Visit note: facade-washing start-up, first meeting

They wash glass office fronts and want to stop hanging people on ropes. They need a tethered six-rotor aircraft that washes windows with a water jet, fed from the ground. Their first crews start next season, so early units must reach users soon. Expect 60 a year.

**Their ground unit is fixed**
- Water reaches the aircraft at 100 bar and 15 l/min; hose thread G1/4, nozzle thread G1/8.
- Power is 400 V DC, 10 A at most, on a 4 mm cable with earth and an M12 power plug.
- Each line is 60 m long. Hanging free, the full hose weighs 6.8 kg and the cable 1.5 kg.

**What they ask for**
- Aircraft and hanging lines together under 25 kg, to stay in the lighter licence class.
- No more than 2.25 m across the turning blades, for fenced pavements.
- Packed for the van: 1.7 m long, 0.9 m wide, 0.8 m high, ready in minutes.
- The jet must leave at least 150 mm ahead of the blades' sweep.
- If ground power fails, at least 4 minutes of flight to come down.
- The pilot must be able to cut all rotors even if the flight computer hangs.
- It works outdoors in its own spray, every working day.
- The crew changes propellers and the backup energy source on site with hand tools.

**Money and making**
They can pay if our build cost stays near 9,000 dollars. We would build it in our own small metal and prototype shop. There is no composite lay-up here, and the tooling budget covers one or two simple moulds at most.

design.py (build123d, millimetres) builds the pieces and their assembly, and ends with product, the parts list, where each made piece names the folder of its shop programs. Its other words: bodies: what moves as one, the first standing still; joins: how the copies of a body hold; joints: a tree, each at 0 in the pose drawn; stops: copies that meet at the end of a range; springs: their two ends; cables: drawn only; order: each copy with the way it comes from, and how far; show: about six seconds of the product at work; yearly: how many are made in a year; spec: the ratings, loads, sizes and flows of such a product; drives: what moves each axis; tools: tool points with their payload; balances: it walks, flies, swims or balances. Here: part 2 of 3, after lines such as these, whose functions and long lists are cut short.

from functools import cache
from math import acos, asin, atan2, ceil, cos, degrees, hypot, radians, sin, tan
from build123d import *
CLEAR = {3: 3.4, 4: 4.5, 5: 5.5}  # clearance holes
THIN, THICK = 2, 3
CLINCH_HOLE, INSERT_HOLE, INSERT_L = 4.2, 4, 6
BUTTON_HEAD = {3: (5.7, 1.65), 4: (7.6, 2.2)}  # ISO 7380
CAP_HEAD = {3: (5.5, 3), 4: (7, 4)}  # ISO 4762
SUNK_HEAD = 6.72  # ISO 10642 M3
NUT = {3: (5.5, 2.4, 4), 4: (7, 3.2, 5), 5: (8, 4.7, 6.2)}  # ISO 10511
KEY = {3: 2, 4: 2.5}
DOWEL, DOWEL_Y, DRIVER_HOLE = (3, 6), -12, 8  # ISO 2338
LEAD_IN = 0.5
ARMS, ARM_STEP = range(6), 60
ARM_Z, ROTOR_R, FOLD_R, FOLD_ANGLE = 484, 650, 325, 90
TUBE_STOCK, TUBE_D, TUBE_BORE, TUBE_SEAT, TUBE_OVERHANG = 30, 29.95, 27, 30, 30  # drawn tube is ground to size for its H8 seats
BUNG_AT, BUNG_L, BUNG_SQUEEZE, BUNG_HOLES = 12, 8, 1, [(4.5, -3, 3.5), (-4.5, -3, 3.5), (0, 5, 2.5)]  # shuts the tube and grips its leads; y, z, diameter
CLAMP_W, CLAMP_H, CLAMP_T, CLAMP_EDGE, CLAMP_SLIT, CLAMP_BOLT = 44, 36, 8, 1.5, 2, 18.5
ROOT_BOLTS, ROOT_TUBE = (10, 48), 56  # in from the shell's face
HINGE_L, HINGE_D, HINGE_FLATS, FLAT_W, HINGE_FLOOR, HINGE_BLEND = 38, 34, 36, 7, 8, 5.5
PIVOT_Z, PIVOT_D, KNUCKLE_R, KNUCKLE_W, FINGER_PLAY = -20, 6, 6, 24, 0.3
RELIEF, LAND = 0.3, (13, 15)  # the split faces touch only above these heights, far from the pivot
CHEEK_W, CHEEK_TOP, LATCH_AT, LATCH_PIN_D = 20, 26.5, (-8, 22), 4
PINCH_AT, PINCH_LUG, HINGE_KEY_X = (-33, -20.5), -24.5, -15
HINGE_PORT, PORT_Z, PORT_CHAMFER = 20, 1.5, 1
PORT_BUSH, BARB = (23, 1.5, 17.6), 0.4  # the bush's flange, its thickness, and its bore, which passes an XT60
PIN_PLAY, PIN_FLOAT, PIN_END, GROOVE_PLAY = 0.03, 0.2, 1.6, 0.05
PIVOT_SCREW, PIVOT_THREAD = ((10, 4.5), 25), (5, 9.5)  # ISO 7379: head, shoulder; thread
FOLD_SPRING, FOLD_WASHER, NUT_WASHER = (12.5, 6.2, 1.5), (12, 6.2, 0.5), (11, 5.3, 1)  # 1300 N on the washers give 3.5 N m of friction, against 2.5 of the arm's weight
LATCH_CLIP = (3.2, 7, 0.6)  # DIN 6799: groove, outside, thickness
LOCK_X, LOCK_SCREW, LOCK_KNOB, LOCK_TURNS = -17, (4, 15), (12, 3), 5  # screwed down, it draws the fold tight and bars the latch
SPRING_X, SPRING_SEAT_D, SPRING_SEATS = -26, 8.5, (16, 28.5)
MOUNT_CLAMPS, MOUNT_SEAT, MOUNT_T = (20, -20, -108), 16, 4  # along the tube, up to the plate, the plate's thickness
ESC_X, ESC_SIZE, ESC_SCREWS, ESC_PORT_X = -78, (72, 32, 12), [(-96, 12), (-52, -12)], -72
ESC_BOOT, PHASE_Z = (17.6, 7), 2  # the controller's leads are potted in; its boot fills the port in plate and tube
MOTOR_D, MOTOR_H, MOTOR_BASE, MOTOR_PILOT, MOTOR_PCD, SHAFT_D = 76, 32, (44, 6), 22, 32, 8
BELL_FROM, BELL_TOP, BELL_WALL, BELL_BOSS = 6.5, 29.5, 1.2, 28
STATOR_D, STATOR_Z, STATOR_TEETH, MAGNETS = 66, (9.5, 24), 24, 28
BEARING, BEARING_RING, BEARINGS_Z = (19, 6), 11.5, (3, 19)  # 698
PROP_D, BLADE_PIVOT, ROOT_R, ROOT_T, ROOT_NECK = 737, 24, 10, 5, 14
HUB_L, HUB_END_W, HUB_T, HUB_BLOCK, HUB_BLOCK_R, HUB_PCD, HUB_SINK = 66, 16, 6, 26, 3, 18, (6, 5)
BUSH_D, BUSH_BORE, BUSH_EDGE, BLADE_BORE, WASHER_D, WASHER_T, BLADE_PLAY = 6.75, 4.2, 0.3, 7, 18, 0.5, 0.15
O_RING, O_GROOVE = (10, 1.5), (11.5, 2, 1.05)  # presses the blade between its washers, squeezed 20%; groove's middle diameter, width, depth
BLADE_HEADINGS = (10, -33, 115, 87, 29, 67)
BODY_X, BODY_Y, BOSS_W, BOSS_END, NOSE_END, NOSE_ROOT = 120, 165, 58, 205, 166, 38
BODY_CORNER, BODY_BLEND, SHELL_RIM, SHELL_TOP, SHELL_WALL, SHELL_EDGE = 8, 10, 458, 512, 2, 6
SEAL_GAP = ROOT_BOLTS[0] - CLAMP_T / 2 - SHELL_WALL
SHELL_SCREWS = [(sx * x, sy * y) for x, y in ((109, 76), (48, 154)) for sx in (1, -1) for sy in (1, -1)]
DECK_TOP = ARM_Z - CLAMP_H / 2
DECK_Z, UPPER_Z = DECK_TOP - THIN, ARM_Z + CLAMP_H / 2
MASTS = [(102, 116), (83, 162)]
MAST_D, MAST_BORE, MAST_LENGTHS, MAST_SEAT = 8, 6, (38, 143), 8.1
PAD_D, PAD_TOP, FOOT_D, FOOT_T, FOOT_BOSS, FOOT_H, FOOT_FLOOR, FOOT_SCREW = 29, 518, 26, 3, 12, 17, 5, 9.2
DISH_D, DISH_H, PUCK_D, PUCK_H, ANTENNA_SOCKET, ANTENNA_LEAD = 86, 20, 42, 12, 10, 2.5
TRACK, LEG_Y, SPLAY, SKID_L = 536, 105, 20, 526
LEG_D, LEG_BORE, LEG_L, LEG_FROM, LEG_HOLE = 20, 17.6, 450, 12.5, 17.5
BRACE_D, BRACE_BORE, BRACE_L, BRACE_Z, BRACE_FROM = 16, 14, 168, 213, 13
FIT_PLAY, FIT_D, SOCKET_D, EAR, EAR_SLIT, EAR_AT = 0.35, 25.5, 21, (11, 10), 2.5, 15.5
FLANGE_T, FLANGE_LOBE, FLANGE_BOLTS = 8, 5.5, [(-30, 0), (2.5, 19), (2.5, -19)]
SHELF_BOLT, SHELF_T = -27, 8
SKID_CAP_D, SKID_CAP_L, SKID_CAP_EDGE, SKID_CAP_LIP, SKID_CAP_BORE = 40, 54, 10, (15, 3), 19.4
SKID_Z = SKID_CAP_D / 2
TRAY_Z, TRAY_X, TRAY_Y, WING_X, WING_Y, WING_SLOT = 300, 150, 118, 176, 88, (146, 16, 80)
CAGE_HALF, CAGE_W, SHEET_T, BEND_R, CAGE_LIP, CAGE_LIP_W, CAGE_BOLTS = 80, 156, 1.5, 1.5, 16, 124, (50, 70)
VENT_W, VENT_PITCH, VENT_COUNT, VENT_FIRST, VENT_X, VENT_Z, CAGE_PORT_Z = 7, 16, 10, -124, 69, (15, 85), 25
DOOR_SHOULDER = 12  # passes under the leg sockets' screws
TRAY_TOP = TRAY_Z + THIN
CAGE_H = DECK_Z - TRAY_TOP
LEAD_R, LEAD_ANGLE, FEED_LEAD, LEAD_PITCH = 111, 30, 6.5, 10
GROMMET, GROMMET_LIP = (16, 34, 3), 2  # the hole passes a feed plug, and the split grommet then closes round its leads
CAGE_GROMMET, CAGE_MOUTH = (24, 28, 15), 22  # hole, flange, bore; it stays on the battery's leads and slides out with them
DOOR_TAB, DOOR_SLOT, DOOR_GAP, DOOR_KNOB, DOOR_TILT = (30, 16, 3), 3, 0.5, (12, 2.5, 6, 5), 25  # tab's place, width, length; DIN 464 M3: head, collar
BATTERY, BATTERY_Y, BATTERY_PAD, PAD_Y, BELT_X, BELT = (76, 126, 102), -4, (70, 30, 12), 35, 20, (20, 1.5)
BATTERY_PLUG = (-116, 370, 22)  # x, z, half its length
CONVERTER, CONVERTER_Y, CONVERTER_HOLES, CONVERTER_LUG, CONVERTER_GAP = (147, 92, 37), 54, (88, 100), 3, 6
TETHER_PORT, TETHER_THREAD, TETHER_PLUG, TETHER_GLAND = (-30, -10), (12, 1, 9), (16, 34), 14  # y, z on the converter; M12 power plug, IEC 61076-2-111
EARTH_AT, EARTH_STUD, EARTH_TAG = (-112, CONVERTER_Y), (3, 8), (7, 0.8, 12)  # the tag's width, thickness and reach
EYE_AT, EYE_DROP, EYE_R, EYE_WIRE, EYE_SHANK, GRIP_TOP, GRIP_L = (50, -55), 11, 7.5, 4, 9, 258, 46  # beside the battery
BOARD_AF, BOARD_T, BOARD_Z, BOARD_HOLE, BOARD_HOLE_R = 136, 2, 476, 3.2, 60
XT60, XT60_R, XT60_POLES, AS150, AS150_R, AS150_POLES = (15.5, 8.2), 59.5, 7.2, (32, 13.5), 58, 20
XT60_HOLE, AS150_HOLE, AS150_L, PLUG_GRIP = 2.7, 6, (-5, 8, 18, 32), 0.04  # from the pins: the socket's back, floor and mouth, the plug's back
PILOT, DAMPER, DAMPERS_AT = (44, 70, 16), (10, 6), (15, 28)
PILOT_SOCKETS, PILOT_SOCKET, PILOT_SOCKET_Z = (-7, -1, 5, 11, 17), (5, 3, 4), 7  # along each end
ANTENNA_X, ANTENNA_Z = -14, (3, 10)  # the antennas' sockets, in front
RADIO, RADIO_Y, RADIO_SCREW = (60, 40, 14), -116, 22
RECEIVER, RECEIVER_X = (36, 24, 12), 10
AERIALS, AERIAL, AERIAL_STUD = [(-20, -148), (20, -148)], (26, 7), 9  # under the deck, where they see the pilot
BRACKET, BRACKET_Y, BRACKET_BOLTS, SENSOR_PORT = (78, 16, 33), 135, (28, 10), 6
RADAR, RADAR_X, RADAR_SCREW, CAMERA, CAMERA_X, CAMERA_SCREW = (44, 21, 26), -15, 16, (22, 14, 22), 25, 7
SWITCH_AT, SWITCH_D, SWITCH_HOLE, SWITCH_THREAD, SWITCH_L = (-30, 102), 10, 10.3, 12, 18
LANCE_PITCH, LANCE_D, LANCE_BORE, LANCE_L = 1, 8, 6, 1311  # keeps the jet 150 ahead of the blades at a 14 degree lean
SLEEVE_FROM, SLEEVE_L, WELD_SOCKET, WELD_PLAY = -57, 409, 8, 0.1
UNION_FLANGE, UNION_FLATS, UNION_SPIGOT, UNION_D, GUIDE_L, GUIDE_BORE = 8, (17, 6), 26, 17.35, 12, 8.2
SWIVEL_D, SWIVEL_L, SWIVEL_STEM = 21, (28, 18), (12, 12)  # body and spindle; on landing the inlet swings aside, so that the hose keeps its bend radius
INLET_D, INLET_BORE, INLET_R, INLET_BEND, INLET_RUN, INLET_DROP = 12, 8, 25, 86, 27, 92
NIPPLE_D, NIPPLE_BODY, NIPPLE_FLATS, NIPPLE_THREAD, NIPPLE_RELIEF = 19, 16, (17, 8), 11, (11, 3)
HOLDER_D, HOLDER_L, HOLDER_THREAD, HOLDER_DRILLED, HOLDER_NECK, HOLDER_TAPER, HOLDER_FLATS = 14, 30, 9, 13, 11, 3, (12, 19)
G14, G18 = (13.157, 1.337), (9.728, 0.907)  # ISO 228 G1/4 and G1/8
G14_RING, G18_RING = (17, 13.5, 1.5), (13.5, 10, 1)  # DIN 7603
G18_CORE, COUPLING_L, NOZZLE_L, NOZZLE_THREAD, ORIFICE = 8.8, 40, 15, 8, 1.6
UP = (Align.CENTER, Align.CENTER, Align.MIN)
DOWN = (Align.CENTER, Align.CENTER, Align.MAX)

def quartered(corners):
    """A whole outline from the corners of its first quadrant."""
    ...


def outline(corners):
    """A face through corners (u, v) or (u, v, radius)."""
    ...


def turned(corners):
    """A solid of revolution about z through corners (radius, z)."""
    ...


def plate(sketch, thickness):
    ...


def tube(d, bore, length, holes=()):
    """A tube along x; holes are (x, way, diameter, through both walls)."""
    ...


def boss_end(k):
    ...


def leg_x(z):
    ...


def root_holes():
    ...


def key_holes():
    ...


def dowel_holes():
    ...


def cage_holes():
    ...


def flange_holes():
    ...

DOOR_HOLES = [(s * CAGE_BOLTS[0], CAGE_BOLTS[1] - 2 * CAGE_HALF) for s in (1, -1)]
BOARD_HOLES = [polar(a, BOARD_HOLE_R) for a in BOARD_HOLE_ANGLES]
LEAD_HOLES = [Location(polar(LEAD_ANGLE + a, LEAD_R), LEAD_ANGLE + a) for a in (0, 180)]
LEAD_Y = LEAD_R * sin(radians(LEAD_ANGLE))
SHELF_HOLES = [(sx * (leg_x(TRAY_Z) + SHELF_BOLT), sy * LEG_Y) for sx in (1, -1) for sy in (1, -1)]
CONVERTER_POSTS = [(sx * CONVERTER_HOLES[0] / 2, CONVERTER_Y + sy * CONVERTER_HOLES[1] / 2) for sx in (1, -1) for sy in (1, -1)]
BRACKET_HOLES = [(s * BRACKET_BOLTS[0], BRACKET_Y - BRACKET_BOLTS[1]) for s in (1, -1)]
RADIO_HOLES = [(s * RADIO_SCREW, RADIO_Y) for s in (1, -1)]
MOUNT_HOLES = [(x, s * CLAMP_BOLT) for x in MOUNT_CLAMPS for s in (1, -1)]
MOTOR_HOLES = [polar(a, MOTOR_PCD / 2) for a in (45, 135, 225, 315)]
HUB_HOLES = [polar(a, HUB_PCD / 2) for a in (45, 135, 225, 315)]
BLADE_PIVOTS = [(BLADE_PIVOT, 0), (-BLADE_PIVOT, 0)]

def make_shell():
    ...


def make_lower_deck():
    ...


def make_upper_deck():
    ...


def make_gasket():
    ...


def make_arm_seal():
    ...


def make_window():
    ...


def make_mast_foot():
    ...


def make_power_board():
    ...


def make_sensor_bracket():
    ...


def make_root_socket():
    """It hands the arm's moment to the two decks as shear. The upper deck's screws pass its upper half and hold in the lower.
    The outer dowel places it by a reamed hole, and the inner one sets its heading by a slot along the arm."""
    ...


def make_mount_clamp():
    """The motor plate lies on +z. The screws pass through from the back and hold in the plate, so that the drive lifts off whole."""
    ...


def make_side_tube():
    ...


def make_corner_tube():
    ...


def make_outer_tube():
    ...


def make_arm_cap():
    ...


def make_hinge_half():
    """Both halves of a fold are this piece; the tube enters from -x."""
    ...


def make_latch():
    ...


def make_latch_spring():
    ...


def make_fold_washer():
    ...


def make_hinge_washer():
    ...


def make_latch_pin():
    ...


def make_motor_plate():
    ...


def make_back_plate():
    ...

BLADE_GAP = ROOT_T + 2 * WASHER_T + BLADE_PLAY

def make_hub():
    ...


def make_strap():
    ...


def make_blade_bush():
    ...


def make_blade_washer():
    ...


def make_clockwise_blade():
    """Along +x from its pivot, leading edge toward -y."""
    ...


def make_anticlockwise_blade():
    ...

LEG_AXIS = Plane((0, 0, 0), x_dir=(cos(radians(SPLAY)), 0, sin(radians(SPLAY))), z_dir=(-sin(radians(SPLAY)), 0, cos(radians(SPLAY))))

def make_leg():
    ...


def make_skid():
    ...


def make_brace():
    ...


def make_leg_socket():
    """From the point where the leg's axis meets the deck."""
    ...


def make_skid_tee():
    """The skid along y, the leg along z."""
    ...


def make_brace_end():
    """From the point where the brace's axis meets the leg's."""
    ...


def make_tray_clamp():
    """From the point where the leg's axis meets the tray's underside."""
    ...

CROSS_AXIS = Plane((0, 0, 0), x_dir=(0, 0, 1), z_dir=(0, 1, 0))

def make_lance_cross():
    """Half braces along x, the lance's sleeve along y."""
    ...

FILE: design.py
def make_skid_cap():
    """From the skid's end, which meets the lip."""
    r, (lip, lip_t) = SKID_CAP_D / 2, SKID_CAP_LIP
    mouth, waist = lip_t - SKID_CAP_L, lip_t - SKID_CAP_L / 2
    return turned([(lip / 2, 0), (SKID_CAP_BORE / 2, 0), (SKID_CAP_BORE / 2, mouth + 1), (SKID_CAP_BORE / 2 + 1, mouth), (r - 0.5, mouth, SKID_CAP_EDGE - 2), (r, waist),
                   (r - 0.5, lip_t, SKID_CAP_EDGE), (lip / 2, lip_t)])


def tray_flat():
    with BuildSketch() as flat:
        add(outline(quartered([(WING_X, WING_Y, 8), (TRAY_X, WING_Y, 3), (TRAY_X, TRAY_Y, 6)])))
        with Locations((WING_SLOT[0], 0), (-WING_SLOT[0], 0)):
            SlotOverall(WING_SLOT[2], WING_SLOT[1], rotation=90, mode=Mode.SUBTRACT)
        with Locations((0, BATTERY_Y)), GridLocations(2 * BELT_X, BATTERY[1] + BELT[1], 2, 2):
            SlotOverall(BELT[0] + 5, 2 * BELT[1], mode=Mode.SUBTRACT)
        with Locations((0, -CAGE_HALF - SHEET_T / 2)), GridLocations(2 * DOOR_TAB[0], 0, 2, 1):
            SlotCenterToCenter(DOOR_TAB[1], DOOR_SLOT, mode=Mode.SUBTRACT)
        for d, spots in ((CLEAR[3], cage_holes()), (CLEAR[4], SHELF_HOLES), (CLEAR[5], [EYE_AT]), (CLINCH_HOLE, CONVERTER_POSTS), (EARTH_STUD[0], [EARTH_AT]), (DRIVER_HOLE, SHELL_SCREWS[:4])):
            with Locations(*spots):
                Circle(d / 2, mode=Mode.SUBTRACT)
        with Locations(LEAD_HOLES[0]):
            RectangleRounded(*GROMMET, mode=Mode.SUBTRACT)
    return flat.sketch


def make_tray():
    return plate(tray_flat(), THIN)


def cage_face(low, high, lip_from):
    """A panel from `low` to `high`, seen from outside, with slanted vents; a strip as wide as its lips runs from `lip_from` up to the bend."""
    first, last = VENT_Z
    with BuildSketch() as face:
        with Locations((0, low)):
            RectangleRounded(CAGE_W, high - low, 2, align=(Align.CENTER, Align.MIN))
        with Locations((0, lip_from)):
            Rectangle(CAGE_LIP_W, CAGE_H - BEND_R - SHEET_T - lip_from, align=(Align.CENTER, Align.MIN))
        for k in range(VENT_COUNT):
            x = VENT_FIRST + k * VENT_PITCH
            a, b = max(0, -VENT_X - x), min(last - first, VENT_X - x)
            with Locations((x + (a + b) / 2, first + (a + b) / 2)):
                SlotCenterToCenter(hypot(b - a, b - a), VENT_W, rotation=45, mode=Mode.SUBTRACT)
    return face.sketch


def wall_face():
    """The port for the battery's leads is open toward the door."""
    bend = BEND_R + SHEET_T
    with BuildSketch() as face:
        add(cage_face(bend + 1, CAGE_H - bend - 1, bend))
        with Locations((LEAD_Y, CAGE_PORT_Z)):
            Circle(CAGE_GROMMET[0] / 2, mode=Mode.SUBTRACT)
            Rectangle(CAGE_W / 2, CAGE_MOUTH, align=(Align.MIN, Align.CENTER), mode=Mode.SUBTRACT)
        fillet([v for v in face.vertices() if abs(v.X - CAGE_W / 2) < 0.01 and abs(abs(v.Y - CAGE_PORT_Z) - CAGE_MOUTH / 2) < 0.01], 2)
    return face.sketch


def door_face():
    with BuildSketch() as face:
        add(cage_face(DOOR_GAP, CAGE_H - DOOR_SHOULDER, CAGE_H / 2))
        with GridLocations(2 * DOOR_TAB[0], 0, 2, 1):
            RectangleRounded(DOOR_TAB[1], 2 * DOOR_TAB[2], 1.5)
    return face.sketch


def make_cage_wall():
    """A channel from y = 0 with its lips toward +y."""
    bend, t = BEND_R + SHEET_T, SHEET_T
    with BuildPart() as wall:
        with BuildSketch(Plane.YZ):
            add(outline([(CAGE_LIP, 0), (CAGE_LIP, t), (t, t, BEND_R), (t, CAGE_H - t, BEND_R), (CAGE_LIP, CAGE_H - t), (CAGE_LIP, CAGE_H), (0, CAGE_H, bend), (0, 0, bend)]))
            with Locations((0, CAGE_H / 2)):
                Rectangle(CAGE_LIP, CAGE_H - 2 * bend, mode=Mode.SUBTRACT)
        extrude(amount=CAGE_LIP_W / 2, both=True)
        with BuildSketch(Plane.XZ):
            add(wall_face())
        extrude(amount=-t)
        with Locations(*[(s * CAGE_BOLTS[0], CAGE_HALF - CAGE_BOLTS[1]) for s in (1, -1)]):
            Cylinder(CLINCH_HOLE / 2, CAGE_H, align=UP, mode=Mode.SUBTRACT)
    return wall.part


def make_cage_door():
    """Its tabs stand in the tray and two thumb screws hold its lip to the deck: it tilts out, and the battery slides out to the rear"""
    bend, t = BEND_R + SHEET_T, SHEET_T
    with BuildPart() as door:
        with BuildSketch(Plane.YZ):
            add(outline([(0, VENT_Z[1] + VENT_W), (0, CAGE_H, bend), (-CAGE_LIP, CAGE_H), (-CAGE_LIP, CAGE_H - t), (-t, CAGE_H - t, BEND_R), (-t, VENT_Z[1] + VENT_W)]))
        extrude(amount=CAGE_LIP_W / 2, both=True)
        with BuildSketch(Plane.XZ):
            add(door_face())
        extrude(amount=t)
        with Locations(*[(x, y + CAGE_HALF) for x, y in DOOR_HOLES]):
            Cylinder(CLEAR[3] / 2, CAGE_H, align=UP, mode=Mode.SUBTRACT)
    return door.part


def battery_pad_flat():
    with BuildSketch() as flat:
        RectangleRounded(*BATTERY_PAD[:2], 4)
    return flat.sketch


def make_battery_pad():
    return plate(battery_pad_flat(), BATTERY_PAD[2])


# ---------------------------------------------------------------- lance


def make_lance():
    return tube(LANCE_D, LANCE_BORE, LANCE_L)


def make_lance_sleeve():
    return tube(LEG_D, LEG_BORE, SLEEVE_L)


def inlet_path():
    """From the swivel back along -y, then down."""
    way = Vector(0, -cos(radians(INLET_BEND)), -sin(radians(INLET_BEND)))
    with BuildLine() as path:
        run = Line((0, 0, 0), (0, -INLET_RUN, 0))
        bend = TangentArc(run @ 1, run @ 1 + Vector(0, way.Z, -1 - way.Y) * INLET_R, tangent=run % 1)
        Line(bend @ 1, bend @ 1 + way * INLET_DROP)
    return path.wire()


def make_inlet():
    with BuildPart() as inlet:
        with BuildSketch(Plane.XZ):
            Circle(INLET_D / 2)
            Circle(INLET_BORE / 2, mode=Mode.SUBTRACT)
        sweep(path=inlet_path())
    return inlet.part


def male_end():
    """The corners of a G1/4 end along +z, from its shoulder to the waterway."""
    thread, (relief, relief_w) = G14[0] / 2, NIPPLE_RELIEF
    return [(relief / 2, 0), (relief / 2, relief_w), (thread, relief_w), (thread, NIPPLE_THREAD - 1), (thread - 1, NIPPLE_THREAD), (LANCE_BORE / 2, NIPPLE_THREAD)]


def make_lance_union():
    """G1/4 male along +z from its shoulder; the lance is welded into its spigot, which is bonded in the sleeve."""
    socket, r, end = (LANCE_D + WELD_PLAY) / 2, UNION_D / 2, -UNION_FLANGE - UNION_SPIGOT
    with BuildPart() as union:
        add(turned([(socket, end), (r - 1, end), (r, end + 1), (r, -UNION_FLANGE), (LEG_D / 2, -UNION_FLANGE), (LEG_D / 2, 0), *male_end(), (LANCE_BORE / 2, end + WELD_SOCKET), (socket, end + WELD_SOCKET)]))
        with Locations((0, 0, -UNION_FLATS[1])):
            add(spanner_flats(*UNION_FLATS), mode=Mode.SUBTRACT)
    return union.part


def make_lance_guide():
    """Threaded on the lance before the last weld; the sleeve slides over it afterwards."""
    r, bore = UNION_D / 2, GUIDE_BORE / 2
    return turned([(bore, 0), (r, 0), (r, GUIDE_L - 1), (r - 1, GUIDE_L), (bore + LEAD_IN, GUIDE_L), (bore, GUIDE_L - LEAD_IN)])


def spanner_flats(across, length):
    """What two flats take from a round body that stands on z = 0."""
    with BuildPart() as waste:
        with GridLocations(2 * across, 0, 2, 1):
            Box(across, across, length, align=UP)
    return waste.part


def make_nipple():
    """G1/4 male along +z from its shoulder."""
    r, socket = NIPPLE_D / 2, (INLET_D + WELD_PLAY) / 2
    with BuildPart() as nipple:
        add(turned([(socket, -NIPPLE_BODY), (r, -NIPPLE_BODY), (r, 0), *male_end(), (LANCE_BORE / 2, WELD_SOCKET - NIPPLE_BODY), (socket, WELD_SOCKET - NIPPLE_BODY)]))
        with Locations((0, 0, -NIPPLE_BODY)):
            add(spanner_flats(*NIPPLE_FLATS), mode=Mode.SUBTRACT)
    return nipple.part


def make_nozzle_holder():
    """G1/8 female at +z; the lance is welded into its neck."""
    r, socket, thread = HOLDER_D / 2, (LANCE_D + WELD_PLAY) / 2, G18[0] / 2
    with BuildPart() as holder:
        add(turned([(socket, 0), (HOLDER_NECK / 2, 0), (HOLDER_NECK / 2, WELD_SOCKET), (r, WELD_SOCKET + HOLDER_TAPER), (r, HOLDER_L), (thread, HOLDER_L), (thread, HOLDER_L - HOLDER_THREAD),
                    (G18_CORE / 2, HOLDER_L - HOLDER_THREAD), (G18_CORE / 2, HOLDER_L - HOLDER_DRILLED), (LANCE_BORE / 2, HOLDER_L - HOLDER_DRILLED), (LANCE_BORE / 2, WELD_SOCKET), (socket, WELD_SOCKET)]))
        add(spanner_flats(*HOLDER_FLATS), mode=Mode.SUBTRACT)
    return holder.part


# ---------------------------------------------------------------- bought units


def make_motor_base():
    r, (bearing, wide), pilot = MOTOR_BASE[0] / 2, BEARING, MOTOR_PILOT / 2
    with BuildPart() as base:
        add(turned([(bearing / 2, -2), (pilot, -2), (pilot, 0), (r, 0), (r, MOTOR_BASE[1]), (pilot + 1, MOTOR_BASE[1]), (pilot + 1, BEARINGS_Z[1] + wide), (bearing / 2, BEARINGS_Z[1] + wide),
                    (bearing / 2, BEARINGS_Z[1]), (bearing / 2 - 1, BEARINGS_Z[1]), (bearing / 2 - 1, BEARINGS_Z[0] + wide), (bearing / 2, BEARINGS_Z[0] + wide)]))
        with Locations(*MOTOR_HOLES):
            Cylinder(4 / 2, MOTOR_BASE[1], align=UP, mode=Mode.SUBTRACT)
    return base.part


def make_motor_stator():
    r, high = STATOR_D / 2, STATOR_Z[1] - STATOR_Z[0]
    with BuildPart() as stator:
        with BuildSketch():
            Circle(r - 11)
            Circle(MOTOR_PILOT / 2 + 1, mode=Mode.SUBTRACT)
            with PolarLocations(r - 6, STATOR_TEETH):
                Rectangle(11, 2.6)
            with PolarLocations(r - 0.8, STATOR_TEETH):
                Rectangle(1.4, 6.8)
            with PolarLocations(r - 16.5, 6):
                Circle(3, mode=Mode.SUBTRACT)
        extrude(amount=high / 2, both=True)
        with PolarLocations(r - 6, STATOR_TEETH):
            Box(8, 5.4, high + 4)  # coils
    return stator.part


def make_motor_magnets():
    r = MOTOR_D / 2 - BELL_WALL
    with BuildPart() as ring:
        with BuildSketch():
            Circle(r)
            Circle(r - 1.5, mode=Mode.SUBTRACT)
            with PolarLocations(STATOR_D / 2 + 1.5, MAGNETS):
                Rectangle(2.2, 6.2)
        extrude(amount=(STATOR_Z[1] - STATOR_Z[0]) / 2 + 0.5, both=True)
    return ring.part


def make_motor_bell():
    r, shaft, ring, top = MOTOR_D / 2, SHAFT_D / 2, BEARING_RING / 2, BEARINGS_Z[1] + BEARING[1]
    with BuildPart() as bell:
        add(turned([(0, 0), (ring, 0), (ring, BEARINGS_Z[0]), (shaft, BEARINGS_Z[0]), (shaft, top), (ring, top), (ring, top + 0.8), (BELL_BOSS / 2, top + 0.8), (BELL_BOSS / 2, BELL_TOP - 2),
                    (r - BELL_WALL, BELL_TOP - 2), (r - BELL_WALL, BELL_FROM), (r, BELL_FROM), (r, BELL_TOP - 1.5), (r - 1.5, BELL_TOP), (BELL_BOSS / 2 + 2, BELL_TOP), (BELL_BOSS / 2, MOTOR_H),
                    (shaft, MOTOR_H), (shaft, MOTOR_H + 3.5), (shaft - LEAD_IN, MOTOR_H + 4), (0, MOTOR_H + 4)]))
        with BuildSketch(Plane.XY.offset(BELL_TOP)):  # cooling and drain windows
            with PolarLocations(r - 11, 8):
                RectangleRounded(12, 14, 4)
        extrude(amount=-2, mode=Mode.SUBTRACT)
        with Locations(*[(x, y, MOTOR_H) for x, y in HUB_HOLES]):
            Cylinder(3 / 2, 7, align=DOWN, mode=Mode.SUBTRACT)
    return bell.part


def ring(outside, bore, high):
    return turned([(bore / 2, 0), (outside / 2, 0), (outside / 2, high), (bore / 2, high)])


def case(size, edge, holes=(), depth=5):
    """A box on z = 0 with rounded upright edges and M3 holes in its underside."""
    with BuildPart() as unit:
        Box(*size, align=UP)
        fillet(unit.edges().filter_by(Axis.Z), edge)
        if holes:
            with Locations(*holes):
                Cylinder(3 / 2, depth, align=UP, mode=Mode.SUBTRACT)
    return unit.part


ESC_HOLES = [(x - ESC_X, y) for x, y in ESC_SCREWS]


def make_speed_controller():
    long, wide, high = ESC_SIZE
    with BuildPart() as esc:
        add(case(ESC_SIZE, 5, ESC_HOLES, 6))
        with Locations((0, 0, high)), GridLocations(0, 4, 1, 7):
            Box(long - 12, 2, 3, align=DOWN, mode=Mode.SUBTRACT)  # fins
        with Locations((ESC_PORT_X - ESC_X, 0)):
            Cylinder(ESC_BOOT[0] / 2, ESC_BOOT[1], align=DOWN)
    return esc.part


def make_bung():
    """Along +x; it is slit to each hole, and closed round the leads."""
    with BuildPart() as bung:
        with BuildSketch(Plane.YZ):
            Circle(TUBE_BORE / 2 + BUNG_SQUEEZE)
            for y, z, d in BUNG_HOLES:
                with Locations((y, z)):
                    Circle(d / 2, mode=Mode.SUBTRACT)
        extrude(amount=BUNG_L)
        chamfer(bung.faces().sort_by(Axis.X)[-1].outer_wire().edges(), BUNG_SQUEEZE + LEAD_IN)
    return bung.part


def make_hinge_pin():
    """Its head below z = 0."""
    ((head, high), shoulder), (thread, length), r = PIVOT_SCREW, PIVOT_THREAD, (PIVOT_D - PIN_PLAY) / 2
    with BuildPart() as pin:
        add(turned([(0, -high), (head / 2, -high, 0.5), (head / 2, 0), (r, 0), (r, shoulder), (thread / 2, shoulder), (thread / 2, shoulder + length), (0, shoulder + length)]))
        with BuildSketch(Plane.XY.offset(-high)):
            RegularPolygon(3 / 2, 6, major_radius=False)
        extrude(amount=2.4, mode=Mode.SUBTRACT)
    return pin.part


def make_thumb_screw(d, length, knob, high, collar=0, rise=0):
    """Its shank below z = 0; the knurled head may stand on a collar."""
    with BuildPart() as screw:
        Cylinder(d / 2, length, align=DOWN)
        if collar:
            Cylinder(collar / 2, rise, align=UP)
        with BuildSketch(Plane.XY.offset(rise)):
            Circle(knob / 2)
            with PolarLocations(knob / 2, 16):
                Circle(0.5, mode=Mode.SUBTRACT)
        extrude(amount=high)
    return screw.part


def make_converter():
    """Its lugs' upper faces at z = 0. The electronics are potted in the upper half; the blower's air passes only the fins below."""
    long, wide, high = CONVERTER
    with BuildPart() as unit:
        Box(*CONVERTER, align=DOWN)
        with BuildSketch():
            with GridLocations(CONVERTER_HOLES[0], 0, 2, 1):
                SlotCenterToCenter(CONVERTER_HOLES[1], 8, rotation=90)
            with GridLocations(*CONVERTER_HOLES, 2, 2):
                Circle(3.5 / 2, mode=Mode.SUBTRACT)
        extrude(amount=-CONVERTER_LUG)
        with BuildSketch(Plane.XY.offset(-high)):
            with Locations((41 - long / 2, 0)):
                Circle(28)
                Circle(19, mode=Mode.SUBTRACT)
                with PolarLocations(23.5, 16):
                    Rectangle(16, 1, rotation=50, mode=Mode.SUBTRACT)
        extrude(amount=12, mode=Mode.SUBTRACT)
        with Locations((-8, 0, 8 - high)):
            Box(10, wide - 10, 12, mode=Mode.SUBTRACT)  # plenum
            with GridLocations(0, 7, 1, 12):
                Box(long, 5, 12, align=(Align.MIN, Align.CENTER, Align.CENTER), mode=Mode.SUBTRACT)  # between the fins
        with Locations((long / 2, *TETHER_PORT)):
            Cylinder(TETHER_THREAD[0] / 2, TETHER_THREAD[2], rotation=(0, 90, 0), align=UP)
    return unit.part


def make_tether_plug():
    r, length, (thread, _, deep) = TETHER_PLUG[0] / 2, TETHER_PLUG[1], TETHER_THREAD
    return turned([(thread / 2, 0), (r, 0), (r, deep + 2), (r - 1, deep + 2), (r - 1, length - 8), (r / 2, length), (2, length), (2, length - TETHER_GLAND), (0, length - TETHER_GLAND), (0, deep + 0.5), (thread / 2, deep + 0.5)])


def make_battery():
    with BuildPart() as pack:
        Box(*BATTERY, align=UP)
        fillet(pack.edges().filter_by(Axis.X), 4)
    return pack.part


def make_battery_belt():
    """A loop along the battery and under the tray, from the tray's underside; it opens behind the door."""
    w, high, t = BATTERY[1] / 2, THIN + BATTERY_PAD[2] + BATTERY[2], BELT[1]
    with BuildPart() as belt:
        with BuildSketch(Plane.YZ):
            add(outline([(-w - t, -t, 0.6 + t), (w + t, -t, 0.6 + t), (w + t, high + t, 4 + t), (-w - t, high + t, 4 + t)]))
            add(outline([(-w, 0, 0.6), (w, 0, 0.6), (w, high, 4), (-w, high, 4)]), mode=Mode.SUBTRACT)
        extrude(amount=BELT[0] / 2, both=True)
    return belt.part


def make_grommet():
    long, wide, corner = GROMMET
    with BuildPart() as grommet:
        with BuildSketch():
            RectangleRounded(*GROMMET)
        extrude(amount=THIN)
        with BuildSketch(Plane.XY.offset(-GROMMET_LIP), Plane.XY.offset(THIN)):
            RectangleRounded(long + 2 * GROMMET_LIP, wide + 2 * GROMMET_LIP, corner + GROMMET_LIP)
        extrude(amount=GROMMET_LIP)
        with GridLocations(0, LEAD_PITCH, 1, 2):
            Hole(FEED_LEAD / 2)
    return grommet.part


def make_cage_grommet():
    (hole, flange, bore), t = CAGE_GROMMET, GROMMET_LIP
    return turned([(bore / 2, -t), (flange / 2, -t, 1), (flange / 2, 0), (hole / 2, 0), (hole / 2, SHEET_T), (flange / 2, SHEET_T), (flange / 2, SHEET_T + t, 1), (bore / 2, SHEET_T + t)])


def make_port_bush():
    """Its flange below z = 0; four fingers snap into the chamfer at the split face."""
    flange, flange_t, bore = PORT_BUSH
    r, neck, end = HINGE_PORT / 2, HINGE_FLOOR - PORT_CHAMFER, HINGE_FLOOR - RELIEF
    with BuildPart() as bush:
        add(turned([(bore / 2, -flange_t, 0.6), (flange / 2, -flange_t), (flange / 2, 0), (r, 0), (r, neck), (r + BARB, neck + BARB), (r - 0.1, end), (bore / 2, end, 0.6)]))
        with Locations((0, 0, LEAD_IN)), PolarLocations(r, 4, start_angle=45):
            Box(4, 1.5, HINGE_FLOOR, align=UP, mode=Mode.SUBTRACT)
    return bush.part


def make_lead_bush():
    """Its flange below z = 0; ribbed, it grips the antenna's lead in the mast's foot."""
    r, bore = MAST_BORE / 2, ANTENNA_LEAD / 2
    ribs = [corner for z in (1, 3) for corner in ((r, z), (r + BARB, z), (r, z + 1.5))]
    return turned([(bore, -1), (r + 0.8, -1), (r + 0.8, 0), (r, 0), *ribs, (r - 0.1, FOOT_FLOOR + 3), (bore, FOOT_FLOOR + 3)])


def make_earth_tag():
    """A ring on z = 0 with its barrel along +x."""
    wide, t, reach = EARTH_TAG
    with BuildPart() as tag:
        with BuildSketch():
            Circle(wide / 2)
            Rectangle(reach, wide / 2, align=(Align.MIN, Align.CENTER))
            Circle(3.2 / 2, mode=Mode.SUBTRACT)
        extrude(amount=t)
        with Locations((reach, 0, t + 1.2)):
            Cylinder(1.8, reach / 2, rotation=(0, 90, 0), align=DOWN)
    return tag.part


def make_o_ring():
    with BuildPart() as o_ring:
        Torus(sum(O_RING) / 2, O_RING[1] / 2)
    return o_ring.part


def make_eye_bolt():
    with BuildPart() as eye:
        Cylinder(5 / 2, EYE_SHANK, align=UP)
        Cylinder(6, 3, align=DOWN)
        with Locations((0, 0, -EYE_DROP)):
            Torus(EYE_R, EYE_WIRE / 2, rotation=(90, 0, 0))
    return eye.part


def make_tether_grip():
    """A woven sleeve below z = 0 with a wire bail that hangs in the eye."""
    top = TRAY_Z - EYE_DROP - EYE_R + EYE_WIRE / 2 + 1 - GRIP_TOP
    with BuildPart() as grip:
        add(turned([(2, 0), (2, -GRIP_L), (2.8, -GRIP_L), (3.5, -8), (6, -6), (6, 0)]))
        with BuildLine(Plane.YZ) as bail:
            Line((4.5, -2), (4.5, top - 4.5))
            ThreePointArc((4.5, top - 4.5), (0, top), (-4.5, top - 4.5))
            Line((-4.5, top - 4.5), (-4.5, -2))
        with BuildSketch(Plane.XY.offset(-2)):
            with Locations((0, 4.5)):
                Circle(1)
        sweep(path=bail.wire())
    return grip.part


def plug_section(size):
    """The keyed outline of the power plugs: two corners are cut."""
    w, h = size[0] / 2, size[1] / 2
    return outline([(-w, -h), (w - h / 2, -h), (w, -h / 2), (w, h / 2), (w - h / 2, h), (-w, h)])


def make_shroud(size, start, floor, end):
    """The half of a plug pair that is hollow from `floor` to `end`, along x."""
    with BuildPart() as shroud:
        with BuildSketch(Plane.YZ.offset(start)):
            add(plug_section(size))
        extrude(amount=end - start)
        with BuildSketch(Plane.YZ.offset(floor)):
            add(plug_section([s - 2 for s in size]))
        extrude(amount=end - floor, mode=Mode.SUBTRACT)
    return shroud.part


def make_nose(size, start, shoulder, end):
    """The half of a plug pair that is stepped down from `shoulder` to `end`, along x."""
    with BuildPart() as nose:
        with BuildSketch(Plane.YZ.offset(start)):
            add(plug_section(size))
        extrude(amount=shoulder - start)
        with BuildSketch(Plane.YZ.offset(shoulder)):
            add(plug_section([s - 2 + PLUG_GRIP for s in size]))
        extrude(amount=end - shoulder)
    return nose.part


def make_aerial():
    """Its dome under z = 0, its hollow stud through the deck."""
    r, high = AERIAL[0] / 2, AERIAL[1]
    return turned([(0, -high), (r - 1, -high, 4), (r, 0), (SWITCH_D / 2, 0), (SWITCH_D / 2, AERIAL_STUD), (0, AERIAL_STUD)])


def make_flight_controller():
    with BuildPart() as pilot:
        add(case(PILOT, 2))
        with Locations(*[(s * x, s * (PILOT[1] - PILOT_SOCKET[1]) / 2, PILOT_SOCKET_Z) for x in PILOT_SOCKETS for s in (1, -1)]):
            Box(*PILOT_SOCKET, mode=Mode.SUBTRACT)
        with Locations(*[(ANTENNA_X, (PILOT[1] - PILOT_SOCKET[1]) / 2, z) for z in ANTENNA_Z]):
            Box(*PILOT_SOCKET, mode=Mode.SUBTRACT)
    return pilot.part

def make_sensor(size, screw, lens=0):
    """Its back on z = 0, looking along +z."""
    with BuildPart() as sensor:
        add(case((size[0], size[2], size[1]), 2, [(screw, 0), (-screw, 0)], 6))
        if lens:
            with Locations((0, 0, size[1])):
                Cylinder(6, lens, align=UP)
    return sensor.part


def make_antenna(d, high, socket):
    """From the mast's end."""
    r = MAST_SEAT / 2
    return turned([(0, 0), (r, 0), (r, -ANTENNA_SOCKET), (socket / 2 - 2, -ANTENNA_SOCKET), (socket / 2, 2), (d / 2, 4, 1.5), (d / 2, 4 + high * 0.4, 2), (d / 4, 2 + high, d / 4), (0, 2 + high)])


def make_switch():
    """Its bezel under z = 0."""
    r = SWITCH_D / 2
    return turned([(0, -3), (r - 1, -3, 0.5), (r - 1, -2), (r + 1.5, -2), (r + 1.5, 0), (r, 0), (r, SWITCH_THREAD), (r - 1, SWITCH_THREAD), (r - 1, SWITCH_L), (0, SWITCH_L)])


def make_switch_nut():
    with BuildPart() as nut:
        with BuildSketch():
            RegularPolygon(8, 6, major_radius=False)
            Circle(SWITCH_D / 2, mode=Mode.SUBTRACT)
        extrude(amount=5)
    return nut.part


def make_swivel_body():
    """G1/4 female at z = 0; the spindle's stem runs in its far end."""
    r, thread, length, (stem, deep) = SWIVEL_D / 2, G14[0] / 2, SWIVEL_L[0], SWIVEL_STEM
    with BuildPart() as body:
        add(turned([(thread, 0), (r, 0), (r, length, 1), (stem / 2 + PIN_PLAY, length), (stem / 2 + PIN_PLAY, length - deep), (LANCE_BORE / 2, length - deep), (LANCE_BORE / 2, NIPPLE_THREAD + 1), (thread, NIPPLE_THREAD + 1)]))
        add(spanner_flats(SWIVEL_D - 2, NIPPLE_FLATS[1]), mode=Mode.SUBTRACT)
    return body.part


def make_swivel_spindle():
    """G1/4 female at z = 0, its stem along +z."""
    r, thread, length, (stem, deep) = SWIVEL_D / 2, G14[0] / 2, SWIVEL_L[1], SWIVEL_STEM
    with BuildPart() as spindle:
        add(turned([(thread, 0), (r, 0), (r, length, 1), (stem / 2, length), (stem / 2, length + deep), (LANCE_BORE / 2, length + deep), (LANCE_BORE / 2, NIPPLE_THREAD + 1), (thread, NIPPLE_THREAD + 1)]))
        add(spanner_flats(SWIVEL_D - 2, NIPPLE_FLATS[1]), mode=Mode.SUBTRACT)
    return spindle.part


def make_coupling():
    """G1/4 female at z = 0, hose tail along +z."""
    r = G14[0] / 2
    return turned([(r, 0), (8.5, 0), (8.5, 14), (7.5, 14), (7.5, 17), (8.5, 17), (8.5, 26), (6, 28), (6, COUPLING_L), (LANCE_BORE / 2, COUPLING_L), (LANCE_BORE / 2, NIPPLE_THREAD + 1), (r, NIPPLE_THREAD + 1)])


def make_nozzle():
    """G1/8 male below z = 0."""
    with BuildPart() as nozzle:
        add(turned([(2.5, -NOZZLE_THREAD), (G18[0] / 2, -NOZZLE_THREAD), (G18[0] / 2, 0), (6, 0), (6, 7), (8, 8), (8, NOZZLE_L), (6, NOZZLE_L), (5, NOZZLE_L - 4), (ORIFICE / 2, NOZZLE_L - 4), (ORIFICE / 2, 8), (2.5, 5)]))
        with BuildSketch():
            RegularPolygon(6.5, 6, major_radius=False)
            Circle(5, mode=Mode.SUBTRACT)
        extrude(amount=6)
    return nozzle.part


def make_screw(kind, d, length):
    r = d / 2
    if kind == "button":
        wide, high = BUTTON_HEAD[d]
        head = [(r, 0), (wide / 2, 0), (wide / 2, high * 0.2), (wide * 0.38, high * 0.72), (wide * 0.22, high), (0, high)]
    elif kind == "cap":
        wide, high = CAP_HEAD[d]
        head = [(r, 0), (wide / 2, 0), (wide / 2, high), (0, high)]
    else:
        high, head = 0, [(r, r - SUNK_HEAD / 2), (SUNK_HEAD / 2, 0), (0, 0)]
    with BuildPart() as screw:
        add(turned([(0, -length), (r, -length), *head]))
        with BuildSketch(Plane.XY.offset(high)):
            RegularPolygon((KEY[d] + 0.5 * (kind == "cap")) / 2, 6, major_radius=False)
        extrude(amount=-d / 3, mode=Mode.SUBTRACT)
    return screw.part


def make_nut(d):
    flats, hexagon, high = NUT[d]
    with BuildPart() as nut:
        with BuildSketch():
            RegularPolygon(flats / 2, 6, major_radius=False)
        extrude(amount=hexagon)
        Cylinder(flats * 0.46, high, align=UP)
        Hole(d / 2)
    return nut.part


def make_clinch_nut():
    return turned([(1.5, -0.9), (CLINCH_HOLE / 2, -0.9), (CLINCH_HOLE / 2, 0), (3.15, 0), (3.15, 1.5), (1.5, 1.5)])


def make_e_clip(groove, outside, thickness):
    with BuildPart() as clip:
        with BuildSketch():
            Circle(outside / 2)
            Circle(groove / 2, mode=Mode.SUBTRACT)
            Rectangle(outside, 0.82 * groove, align=(Align.MIN, Align.CENTER), mode=Mode.SUBTRACT)
        extrude(amount=thickness)
    return clip.part


def make_pin(d, length):
    with BuildPart() as pin:
        Cylinder(d / 2, length, align=UP)
    return pin.part


# ---------------------------------------------------------------- places

FLIP, TO_Y, FROM_Y, TO_X = Rot(180, 0, 0), Rot(-90, 0, 0), Rot(90, 0, 0), Rot(0, 90, 0)  # turn +z down, to +y, to -y, to +x
STANDING, HANGING, SIDES, CORNERS = (0, 2, 4), (1, 3, 5), (0, 3), (1, 2, 4, 5)
PLATE_TOP = MOUNT_SEAT + MOUNT_T
BLADE_Z = HUB_T + BLADE_PLAY + WASHER_T + ROOT_T / 2
BOARD_TOP = BOARD_Z + BOARD_T

arm_at = [Rot(0, 0, k * ARM_STEP) * Pos(0, 0, ARM_Z) for k in ARMS]
root_at = [arm_at[k] * Pos(boss_end(k), 0, 0) for k in ARMS]
fold_at = [a * Pos(FOLD_R, 0, 0) for a in arm_at]
half_at = [f * Rot(0, 0, turn) for f in fold_at for turn in (0, 180)]
latch_pin_at = [h * Pos(LATCH_AT[0], -CHEEK_W / 2, LATCH_AT[1]) * TO_Y for h in half_at]
knuckle_at = [f * Pos(0, 0, PIVOT_Z) * TO_Y for f in fold_at]
FOLD_WASHERS = [-KNUCKLE_W / 4 - FOLD_WASHER[2] / 2, KNUCKLE_W / 4 - FOLD_WASHER[2] / 2, KNUCKLE_W / 2]
side_up = [FLIP if k in HANGING else Location() for k in ARMS]
mount_at = [arm_at[k] * Pos(ROTOR_R, 0, 0) * side_up[k] for k in ARMS]
motor_at = [m * Pos(0, 0, PLATE_TOP) for m in mount_at]
hub_at = [arm_at[k] * Pos(ROTOR_R, 0, 0) * Rot(0, 0, BLADE_HEADINGS[k] - k * ARM_STEP) * side_up[k] * Pos(0, 0, PLATE_TOP + MOTOR_H) for k in ARMS]
bell_at = [h * Pos(0, 0, -MOTOR_H) for h in hub_at]
pivot_at = [h * Rot(0, 0, turn) * Pos(BLADE_PIVOT, 0, BLADE_Z) for h in hub_at for turn in (0, 180)]

LEGS = [(turn, s * LEG_Y) for turn in (0, 180) for s in (1, -1)]  # front right, rear right, rear left, front left
brace_z = {-1: BRACE_Z, 1: BRACE_Z - 2 * LEG_Y * tan(radians(LANCE_PITCH))}
foot_at = [Rot(0, 0, turn) * Pos(TRACK / 2, y, SKID_Z) * Rot(0, -SPLAY, 0) for turn, y in LEGS]
skid_at = [f * Pos(0, -LEG_Y, 0) for f in foot_at[::2]]
socket_at, shelf_at = ([Rot(0, 0, turn) * Pos(leg_x(z), y, z) for turn, y in LEGS] for z in (DECK_Z, TRAY_Z))
brace_at = [Rot(0, 0, turn) * Pos(0, y, brace_z[end]) for (turn, y), end in zip(LEGS, (1, -1, -1, 1))]
brace_end_at = [b * Pos(leg_x(b.position.Z), 0, 0) for b in brace_at]
lance_at = Pos(0, -LEG_Y, BRACE_Z) * Rot(-LANCE_PITCH, 0, 0)
cross_at = [Pos(0, s * LEG_Y, brace_z[s]) * Rot(-LANCE_PITCH, 0, 0) for s in (-1, 1)]
ear_at = [p * Pos(EAR_AT, 0, 0) for p in [*[a * LEG_AXIS.location for a in shelf_at + brace_end_at], *[c * CROSS_AXIS.location for c in cross_at]]]
gear_bolt_at = [f * p for f in foot_at for p in (Pos(0, 0, LEG_FROM + LEG_L - LEG_HOLE) * TO_Y, Pos(0, 0, LEG_FROM + LEG_HOLE) * TO_Y, TO_X)]
union_at = lance_at * Pos(0, SLEEVE_FROM - UNION_FLANGE, 0) * FROM_Y
swivel_at = union_at * Pos(0, 0, G14_RING[2])
stub_at = swivel_at * Pos(0, 0, sum(SWIVEL_L) + G14_RING[2]) * FLIP
inlet_at = stub_at * Pos(0, 0, WELD_SOCKET - NIPPLE_BODY) * FROM_Y
nipple_at = inlet_at * Pos(inlet_path() @ 1) * Rot(90 + INLET_BEND, 0, 0) * Pos(0, 0, NIPPLE_BODY - WELD_SOCKET)
LANCE_FROM = SLEEVE_FROM + UNION_SPIGOT - WELD_SOCKET
holder_at = lance_at * Pos(0, LANCE_FROM + LANCE_L - WELD_SOCKET, 0) * TO_Y
nozzle_at, coupling_at = holder_at * Pos(0, 0, HOLDER_L + G18_RING[2]), nipple_at * Pos(0, 0, G14_RING[2])
door_at, *wall_at = [Rot(0, 0, 90 * k) * Pos(0, -CAGE_HALF, TRAY_TOP) for k in range(4)]
earth_at = Pos(*EARTH_AT, TRAY_Z) * FLIP
mast_at = [Pos(x, y, PAD_TOP) for x, y in MASTS]
outlet_at = [Rot(0, 0, k * ARM_STEP) * Pos(XT60_R, 0, BOARD_TOP + XT60[1] / 2) for k in ARMS]
feed_at = [Rot(0, 0, LEAD_ANGLE + turn) * Pos(AS150_R, 0, BOARD_TOP + AS150[1] / 2) for turn in (0, 180)]
battery_plug_at = Pos(BATTERY_PLUG[0], -LEAD_Y, BATTERY_PLUG[1]) * Rot(0, -90, 0)
sensor_at = [Pos(x, BRACKET_Y, ARM_Z) * TO_Y for x in (RADAR_X, CAMERA_X)]
UPPER_TOP, RADIO_TOP = UPPER_Z + THICK, DECK_TOP + RADIO[2]
PILOT_Z = UPPER_TOP + DAMPER[1]
CONVERTER_Z = TRAY_Z - CONVERTER_GAP
tether_at = Pos(CONVERTER[0] / 2, CONVERTER_Y, CONVERTER_Z) * Pos(0, *TETHER_PORT) * TO_X


def at(spots, z, turn=Location()):
    return [Pos(x, y, z) * turn for x, y in spots]


if __name__ == "__main__":
    root, clamp, half, latch, spring, outer_tube = make_root_socket(), make_mount_clamp(), make_hinge_half(), make_latch(), make_latch_spring(), make_outer_tube()
    hinge_pin, latch_pin, latch_clip, lock_screw = make_hinge_pin(), make_latch_pin(), make_e_clip(*LATCH_CLIP), make_thumb_screw(*LOCK_SCREW, *LOCK_KNOB)
    fold_washer, fold_spring, nut_washer, bung, dowel = make_fold_washer(), ring(*FOLD_SPRING), make_hinge_washer(), make_bung(), make_pin(*DOWEL)
    side_tube, corner_tube, seal, cap, motor_plate, back_plate = make_side_tube(), make_corner_tube(), make_arm_seal(), make_arm_cap(), make_motor_plate(), make_back_plate()
    base, stator, magnets, bell, esc = make_motor_base(), make_motor_stator(), make_motor_magnets(), make_motor_bell(), make_speed_controller()
    outer_ring, inner_ring = ring(BEARING[0], BEARING_RING + 0.2, BEARING[1]), ring(BEARING_RING, SHAFT_D, BEARING[1])
    hub, strap, bush, washer, clockwise, anticlockwise = make_hub(), make_strap(), make_blade_bush(), make_blade_washer(), make_clockwise_blade(), make_anticlockwise_blade()
    leg, skid, brace, socket, tee, brace_end = make_leg(), make_skid(), make_brace(), make_leg_socket(), make_skid_tee(), make_brace_end()
    tray_clamp, cross, skid_cap, wall, pad, belt, foot = make_tray_clamp(), make_lance_cross(), make_skid_cap(), make_cage_wall(), make_battery_pad(), make_battery_belt(), make_mast_foot()
    outlet, arm_plug = make_nose(XT60, -2, 8, 15.4), make_shroud(XT60, 24, 15.4, 8)
    feed, feed_plug = make_shroud(AS150, *AS150_L[:3]), make_nose(AS150, *AS150_L[:0:-1])
    aerial, panel_nut, door_screw, nipple, copper_ring = make_aerial(), make_switch_nut(), make_thumb_screw(3, 6, *DOOR_KNOB), make_nipple(), ring(*G14_RING)
    grommet, port_bush, lead_bush, damper, clinch, o_ring = make_grommet(), make_port_bush(), make_lead_bush(), ring(DAMPER[0], 3, DAMPER[1]), make_clinch_nut(), make_o_ring()
    insert, long_post, short_post = ring(INSERT_HOLE, 3, -INSERT_L), ring(CLINCH_HOLE, 3, BOARD_Z - DECK_Z), ring(CLINCH_HOLE, 3, THIN + CONVERTER_GAP)
    m3x5, m3x6, m3x8, m3x16, m3x30, m4x10, m4x16 = (make_screw("button", *s) for s in ((3, 5), (3, 6), (3, 8), (3, 16), (3, 30), (4, 10), (4, 16)))
    m3x12, m3x35, m3x40, m4x25 = (make_screw("cap", *s) for s in ((3, 12), (3, 35), (3, 40), (4, 25)))
    sunk_screw, m3_nut, m4_nut, m5_nut = make_screw("sunk", 3, 8), make_nut(3), make_nut(4), make_nut(5)
    middle, back, grip = sum(STATOR_Z) / 2, -CLAMP_H / 2, (FIT_D + 0.5) / 2

    assembly = Compound(children=[
        Pos(0, 0, DECK_Z) * make_lower_deck(),  # Lower deck-1
        Pos(0, 0, UPPER_Z) * make_upper_deck(),  # Upper deck-1
        make_shell(),  # Shell-1
        Pos(0, 0, DECK_TOP) * make_gasket(),  # Gasket-1
        Pos(0, BODY_Y - SHELL_WALL, ARM_Z) * FROM_Y * make_window(),  # Window-1
        *[r * Pos(-SHELL_WALL - SEAL_GAP, 0, 0) * Plane.YZ.location * seal for r in root_at],  # Arm seal
        *[p * insert for p in at(SHELL_SCREWS, DECK_TOP, FLIP)],  # Shell insert
        *[p * m3x8 for p in at(SHELL_SCREWS, DECK_Z, FLIP)],  # Shell screw
        *[r * Pos(-sum(ROOT_BOLTS) / 2, 0, 0) * root for r in root_at],  # Root socket
        *[p * dowel for p in at(dowel_holes(), DECK_Z)],  # Root dowel
        *[p * m3x8 for p in at(root_holes(), DECK_Z, FLIP)],  # Deck screw
        *[p * m3x30 for p in at(root_holes(), UPPER_TOP)],  # Root screw
        *[p * m3x5 for p in at(key_holes(), UPPER_Z)],  # Key screw
        *[root_at[k] * Pos(-ROOT_TUBE, 0, 0) * side_tube for k in SIDES],  # Side tube
        *[root_at[k] * Pos(-ROOT_TUBE, 0, 0) * corner_tube for k in CORNERS],  # Corner tube
        *[r * Pos(BUNG_AT - ROOT_TUBE, 0, 0) * bung for r in root_at],  # Tube bung
        *[h * half for h in half_at],  # Hinge half
        *[h * Pos(-HINGE_FLOOR, 0, PORT_Z) * TO_X * port_bush for h in half_at],  # Port bush
        *[h * Pos(PINCH_AT[0], KNUCKLE_W / 2, PINCH_AT[1]) * TO_Y * m4x25 for h in half_at],  # Pinch screw
        *[h * Pos(HINGE_KEY_X, HINGE_FLATS / 2, 0) * TO_Y * m3x5 for h in half_at],  # Hinge key screw
        *[p * latch_pin for p in latch_pin_at],  # Latch pin
        *[p * Pos(0, 0, CHEEK_W + PIN_FLOAT) * Rot(0, 0, 90) * latch_clip for p in latch_pin_at],  # Latch clip
        *[p * Pos(0, 0, -KNUCKLE_W / 2 - FOLD_SPRING[2]) * hinge_pin for p in knuckle_at],  # Hinge pin
        *[p * Pos(0, 0, -KNUCKLE_W / 2 - FOLD_SPRING[2]) * fold_spring for p in knuckle_at],  # Fold spring
        *[p * Pos(0, 0, z) * fold_washer for p in knuckle_at for z in FOLD_WASHERS],  # Fold washer
        *[p * Pos(0, 0, KNUCKLE_W / 2 + FOLD_WASHER[2]) * nut_washer for p in knuckle_at],  # Hinge washer
        *[p * Pos(0, 0, KNUCKLE_W / 2 + FOLD_WASHER[2] + NUT_WASHER[2]) * m5_nut for p in knuckle_at],  # Hinge nut
        *[f * latch for f in fold_at],  # Latch
        *[f * Pos(SPRING_X, 0, SPRING_SEATS[0]) * spring for f in fold_at],  # Latch spring
        *[f * Pos(LOCK_X, 0, HINGE_D / 2 + LOCK_SCREW[1]) * lock_screw for f in fold_at],  # Lock screw
        *[fold_at[k] * Pos(HINGE_FLOOR, 0, 0) * side_up[k] * outer_tube for k in ARMS],  # Outer tube
        *[m * Pos(TUBE_OVERHANG, 0, 0) * TO_X * cap for m in mount_at],  # Arm cap
        *[m * Pos(x, 0, 0) * clamp for m in mount_at for x in MOUNT_CLAMPS],  # Mount clamp
        *[m * Pos(0, 0, MOUNT_SEAT) * motor_plate for m in mount_at],  # Motor plate
        *[m * Pos(0, 0, back - THIN) * back_plate for m in mount_at],  # Back plate
        *[m * p * m3x40 for m in mount_at for p in at(MOUNT_HOLES[:4], back - THIN, FLIP) + at(MOUNT_HOLES[4:], back, FLIP)],  # Mount screw
        *[m * Pos(MOUNT_CLAMPS[1], 0, back - THIN) * FLIP * m3x8 for m in mount_at],  # Mount key screw
        *[m * Pos(ESC_X, 0, 0) * esc for m in motor_at],  # Speed controller
        *[m * p * m3x8 for m in motor_at for p in at(ESC_SCREWS, -MOUNT_T, FLIP)],  # Controller screw
        *[m * base for m in motor_at],  # Motor base
        *[m * Pos(0, 0, middle) * stator for m in motor_at],  # Motor stator
        *[m * Pos(0, 0, z) * outer_ring for m in motor_at for z in BEARINGS_Z],  # Motor bearing outer
        *[b * Pos(0, 0, z) * inner_ring for b in bell_at for z in BEARINGS_Z],  # Motor bearing inner
        *[b * bell for b in bell_at],  # Motor bell
        *[b * Pos(0, 0, middle) * magnets for b in bell_at],  # Motor magnets
        *[m * p * m4x10 for m in motor_at for p in at(MOTOR_HOLES, -MOUNT_T, FLIP)],  # Motor screw
        *[h * hub for h in hub_at],  # Hub
        *[h * p * m3x12 for h in hub_at for p in at(HUB_HOLES, HUB_T + BLADE_GAP - HUB_SINK[1])],  # Hub screw
        *[p * Pos(0, 0, HUB_T - BLADE_Z) * bush for p in pivot_at],  # Blade bush
        *[h * p * o_ring for h in hub_at for p in at(BLADE_PIVOTS, HUB_T + (BLADE_PLAY - O_GROOVE[2]) / 2)],  # Blade ring
        *[p * Pos(0, 0, z) * washer for p in pivot_at for z in (-ROOT_T / 2 - WASHER_T, ROOT_T / 2)],  # Blade washer
        *[pivot_at[2 * k + n] * clockwise for k in STANDING for n in (0, 1)],  # Clockwise blade
        *[pivot_at[2 * k + n] * FLIP * anticlockwise for k in HANGING for n in (0, 1)],  # Anticlockwise blade
        *[h * Pos(0, 0, HUB_T + BLADE_GAP) * strap for h in hub_at],  # Strap
        *[p * Pos(0, 0, ROOT_T / 2 + WASHER_T + THICK) * m4x16 for p in pivot_at],  # Blade screw
        *[s * socket for s in socket_at],  # Leg socket
        *[p * m4x16 for p in at(flange_holes(), DECK_Z - FLANGE_T, FLIP)],  # Socket screw
        *[p * m4_nut for p in at(flange_holes(), DECK_TOP)],  # Socket nut
        *[f * Pos(0, 0, LEG_FROM) * Rot(0, -90, 0) * leg for f in foot_at],  # Leg
        *[f * tee for f in foot_at],  # Skid tee
        *[s * Pos(0, -SKID_L / 2, 0) * Rot(0, 0, 90) * skid for s in skid_at],  # Skid
        *[s * turn * Pos(0, 0, SKID_L / 2) * skid_cap for s in skid_at for turn in (TO_Y, FROM_Y)],  # Skid cap
        *[b * Pos(0, 0, grip) * m3x35 for b in gear_bolt_at],  # Gear bolt
        *[b * FLIP * Pos(0, 0, grip) * m3_nut for b in gear_bolt_at],  # Gear nut
        *[s * tray_clamp for s in shelf_at],  # Tray clamp
        *[b * brace_end for b in brace_end_at],  # Brace end
        *[b * Pos(BRACE_FROM, 0, 0) * brace for b in brace_at],  # Brace
        *[c * cross for c in cross_at],  # Lance cross
        *[e * TO_Y * Pos(0, 0, EAR[0] / 2) * m3x16 for e in ear_at],  # Ear screw
        *[e * FROM_Y * Pos(0, 0, EAR[0] / 2) * m3_nut for e in ear_at],  # Ear nut
        Pos(0, 0, TRAY_Z) * make_tray(),  # Tray-1
        *[s * Pos(SHELF_BOLT, 0, THIN) * m4x16 for s in shelf_at],  # Tray screw
        *[s * Pos(SHELF_BOLT, 0, -SHELF_T) * FLIP * m4_nut for s in shelf_at],  # Tray nut
        *[w * wall for w in wall_at],  # Cage wall
        *[p * clinch for p in at(cage_holes(), TRAY_TOP + SHEET_T) + at(cage_holes(), DECK_Z - SHEET_T, FLIP)],  # Cage nut
        *[p * m3x6 for p in at(cage_holes(), TRAY_Z, FLIP) + at(cage_holes(), DECK_TOP)],  # Cage screw
        door_at * make_cage_door(),  # Cage door-1
        *[p * clinch for p in at(DOOR_HOLES, DECK_TOP)],  # Door nut
        *[p * door_screw for p in at(DOOR_HOLES, DECK_Z - SHEET_T, FLIP)],  # Door screw
        *[Pos(0, BATTERY_Y + s * PAD_Y, TRAY_TOP) * pad for s in (1, -1)],  # Battery pad
        Pos(0, BATTERY_Y, TRAY_TOP + BATTERY_PAD[2]) * make_battery(),  # Battery-1
        *[Pos(s * BELT_X, BATTERY_Y, TRAY_Z) * belt for s in (1, -1)],  # Battery belt
        battery_plug_at * make_nose(AS150, -BATTERY_PLUG[2], -5, 5),  # Battery socket-1
        battery_plug_at * make_shroud(AS150, BATTERY_PLUG[2], 5, -5),  # Battery plug-1
        *[p * short_post for p in at(CONVERTER_POSTS, TRAY_TOP, FLIP)],  # Converter standoff
        Pos(0, CONVERTER_Y, CONVERTER_Z) * make_converter(),  # Converter-1
        *[p * m3x8 for p in at(CONVERTER_POSTS, CONVERTER_Z - CONVERTER_LUG, FLIP)],  # Converter screw
        tether_at * make_tether_plug(),  # Tether plug-1
        earth_at * Pos(0, 0, -THIN) * make_pin(*EARTH_STUD),  # Earth stud-1
        earth_at * make_earth_tag(),  # Earth tag-1
        earth_at * Pos(0, 0, EARTH_TAG[1]) * m3_nut,  # Earth nut-1
        Pos(*EYE_AT, TRAY_Z) * make_eye_bolt(),  # Eye bolt-1
        Pos(*EYE_AT, TRAY_TOP) * m5_nut,  # Eye nut-1
        Pos(*EYE_AT, GRIP_TOP) * make_tether_grip(),  # Tether grip-1
        *[Pos(0, 0, z) * LEAD_HOLES[n] * grommet for n, z in ((0, DECK_Z), (1, DECK_Z), (0, TRAY_Z))],  # Grommet
        wall_at[2] * Pos(LEAD_Y, 0, CAGE_PORT_Z) * TO_Y * make_cage_grommet(),  # Cage grommet-1
        *[p * long_post for p in at(BOARD_HOLES, DECK_Z)],  # Board standoff
        Pos(0, 0, BOARD_Z) * make_power_board(),  # Power board-1
        *[p * m3x8 for p in at(BOARD_HOLES, BOARD_TOP)],  # Board screw
        *[p * outlet for p in outlet_at],  # Arm socket
        *[p * arm_plug for p in outlet_at],  # Arm plug
        *[p * feed for p in feed_at],  # Feed socket
        *[p * feed_plug for p in feed_at],  # Feed plug
        *[Pos(sx * DAMPERS_AT[0], sy * DAMPERS_AT[1], UPPER_TOP) * damper for sx in (1, -1) for sy in (1, -1)],  # Damper
        Pos(0, 0, PILOT_Z) * make_flight_controller(),  # Flight controller-1
        Pos(0, RADIO_Y, DECK_TOP) * case(RADIO, 3, [(x, 0) for x, _ in RADIO_HOLES], 7),  # Radio-1
        Pos(RECEIVER_X, RADIO_Y, RADIO_TOP) * case(RECEIVER, 2),  # Stop receiver-1
        *[p * aerial for p in at(AERIALS, DECK_Z)],  # Aerial
        *[p * panel_nut for p in at(AERIALS, DECK_TOP)],  # Aerial nut
        *[p * sunk_screw for p in at(RADIO_HOLES, DECK_Z, FLIP)],  # Radio screw
        *[p * m3x6 for p in at(BRACKET_HOLES, DECK_Z, FLIP)],  # Bracket screw
        Pos(0, BRACKET_Y, DECK_TOP) * make_sensor_bracket(),  # Sensor bracket-1
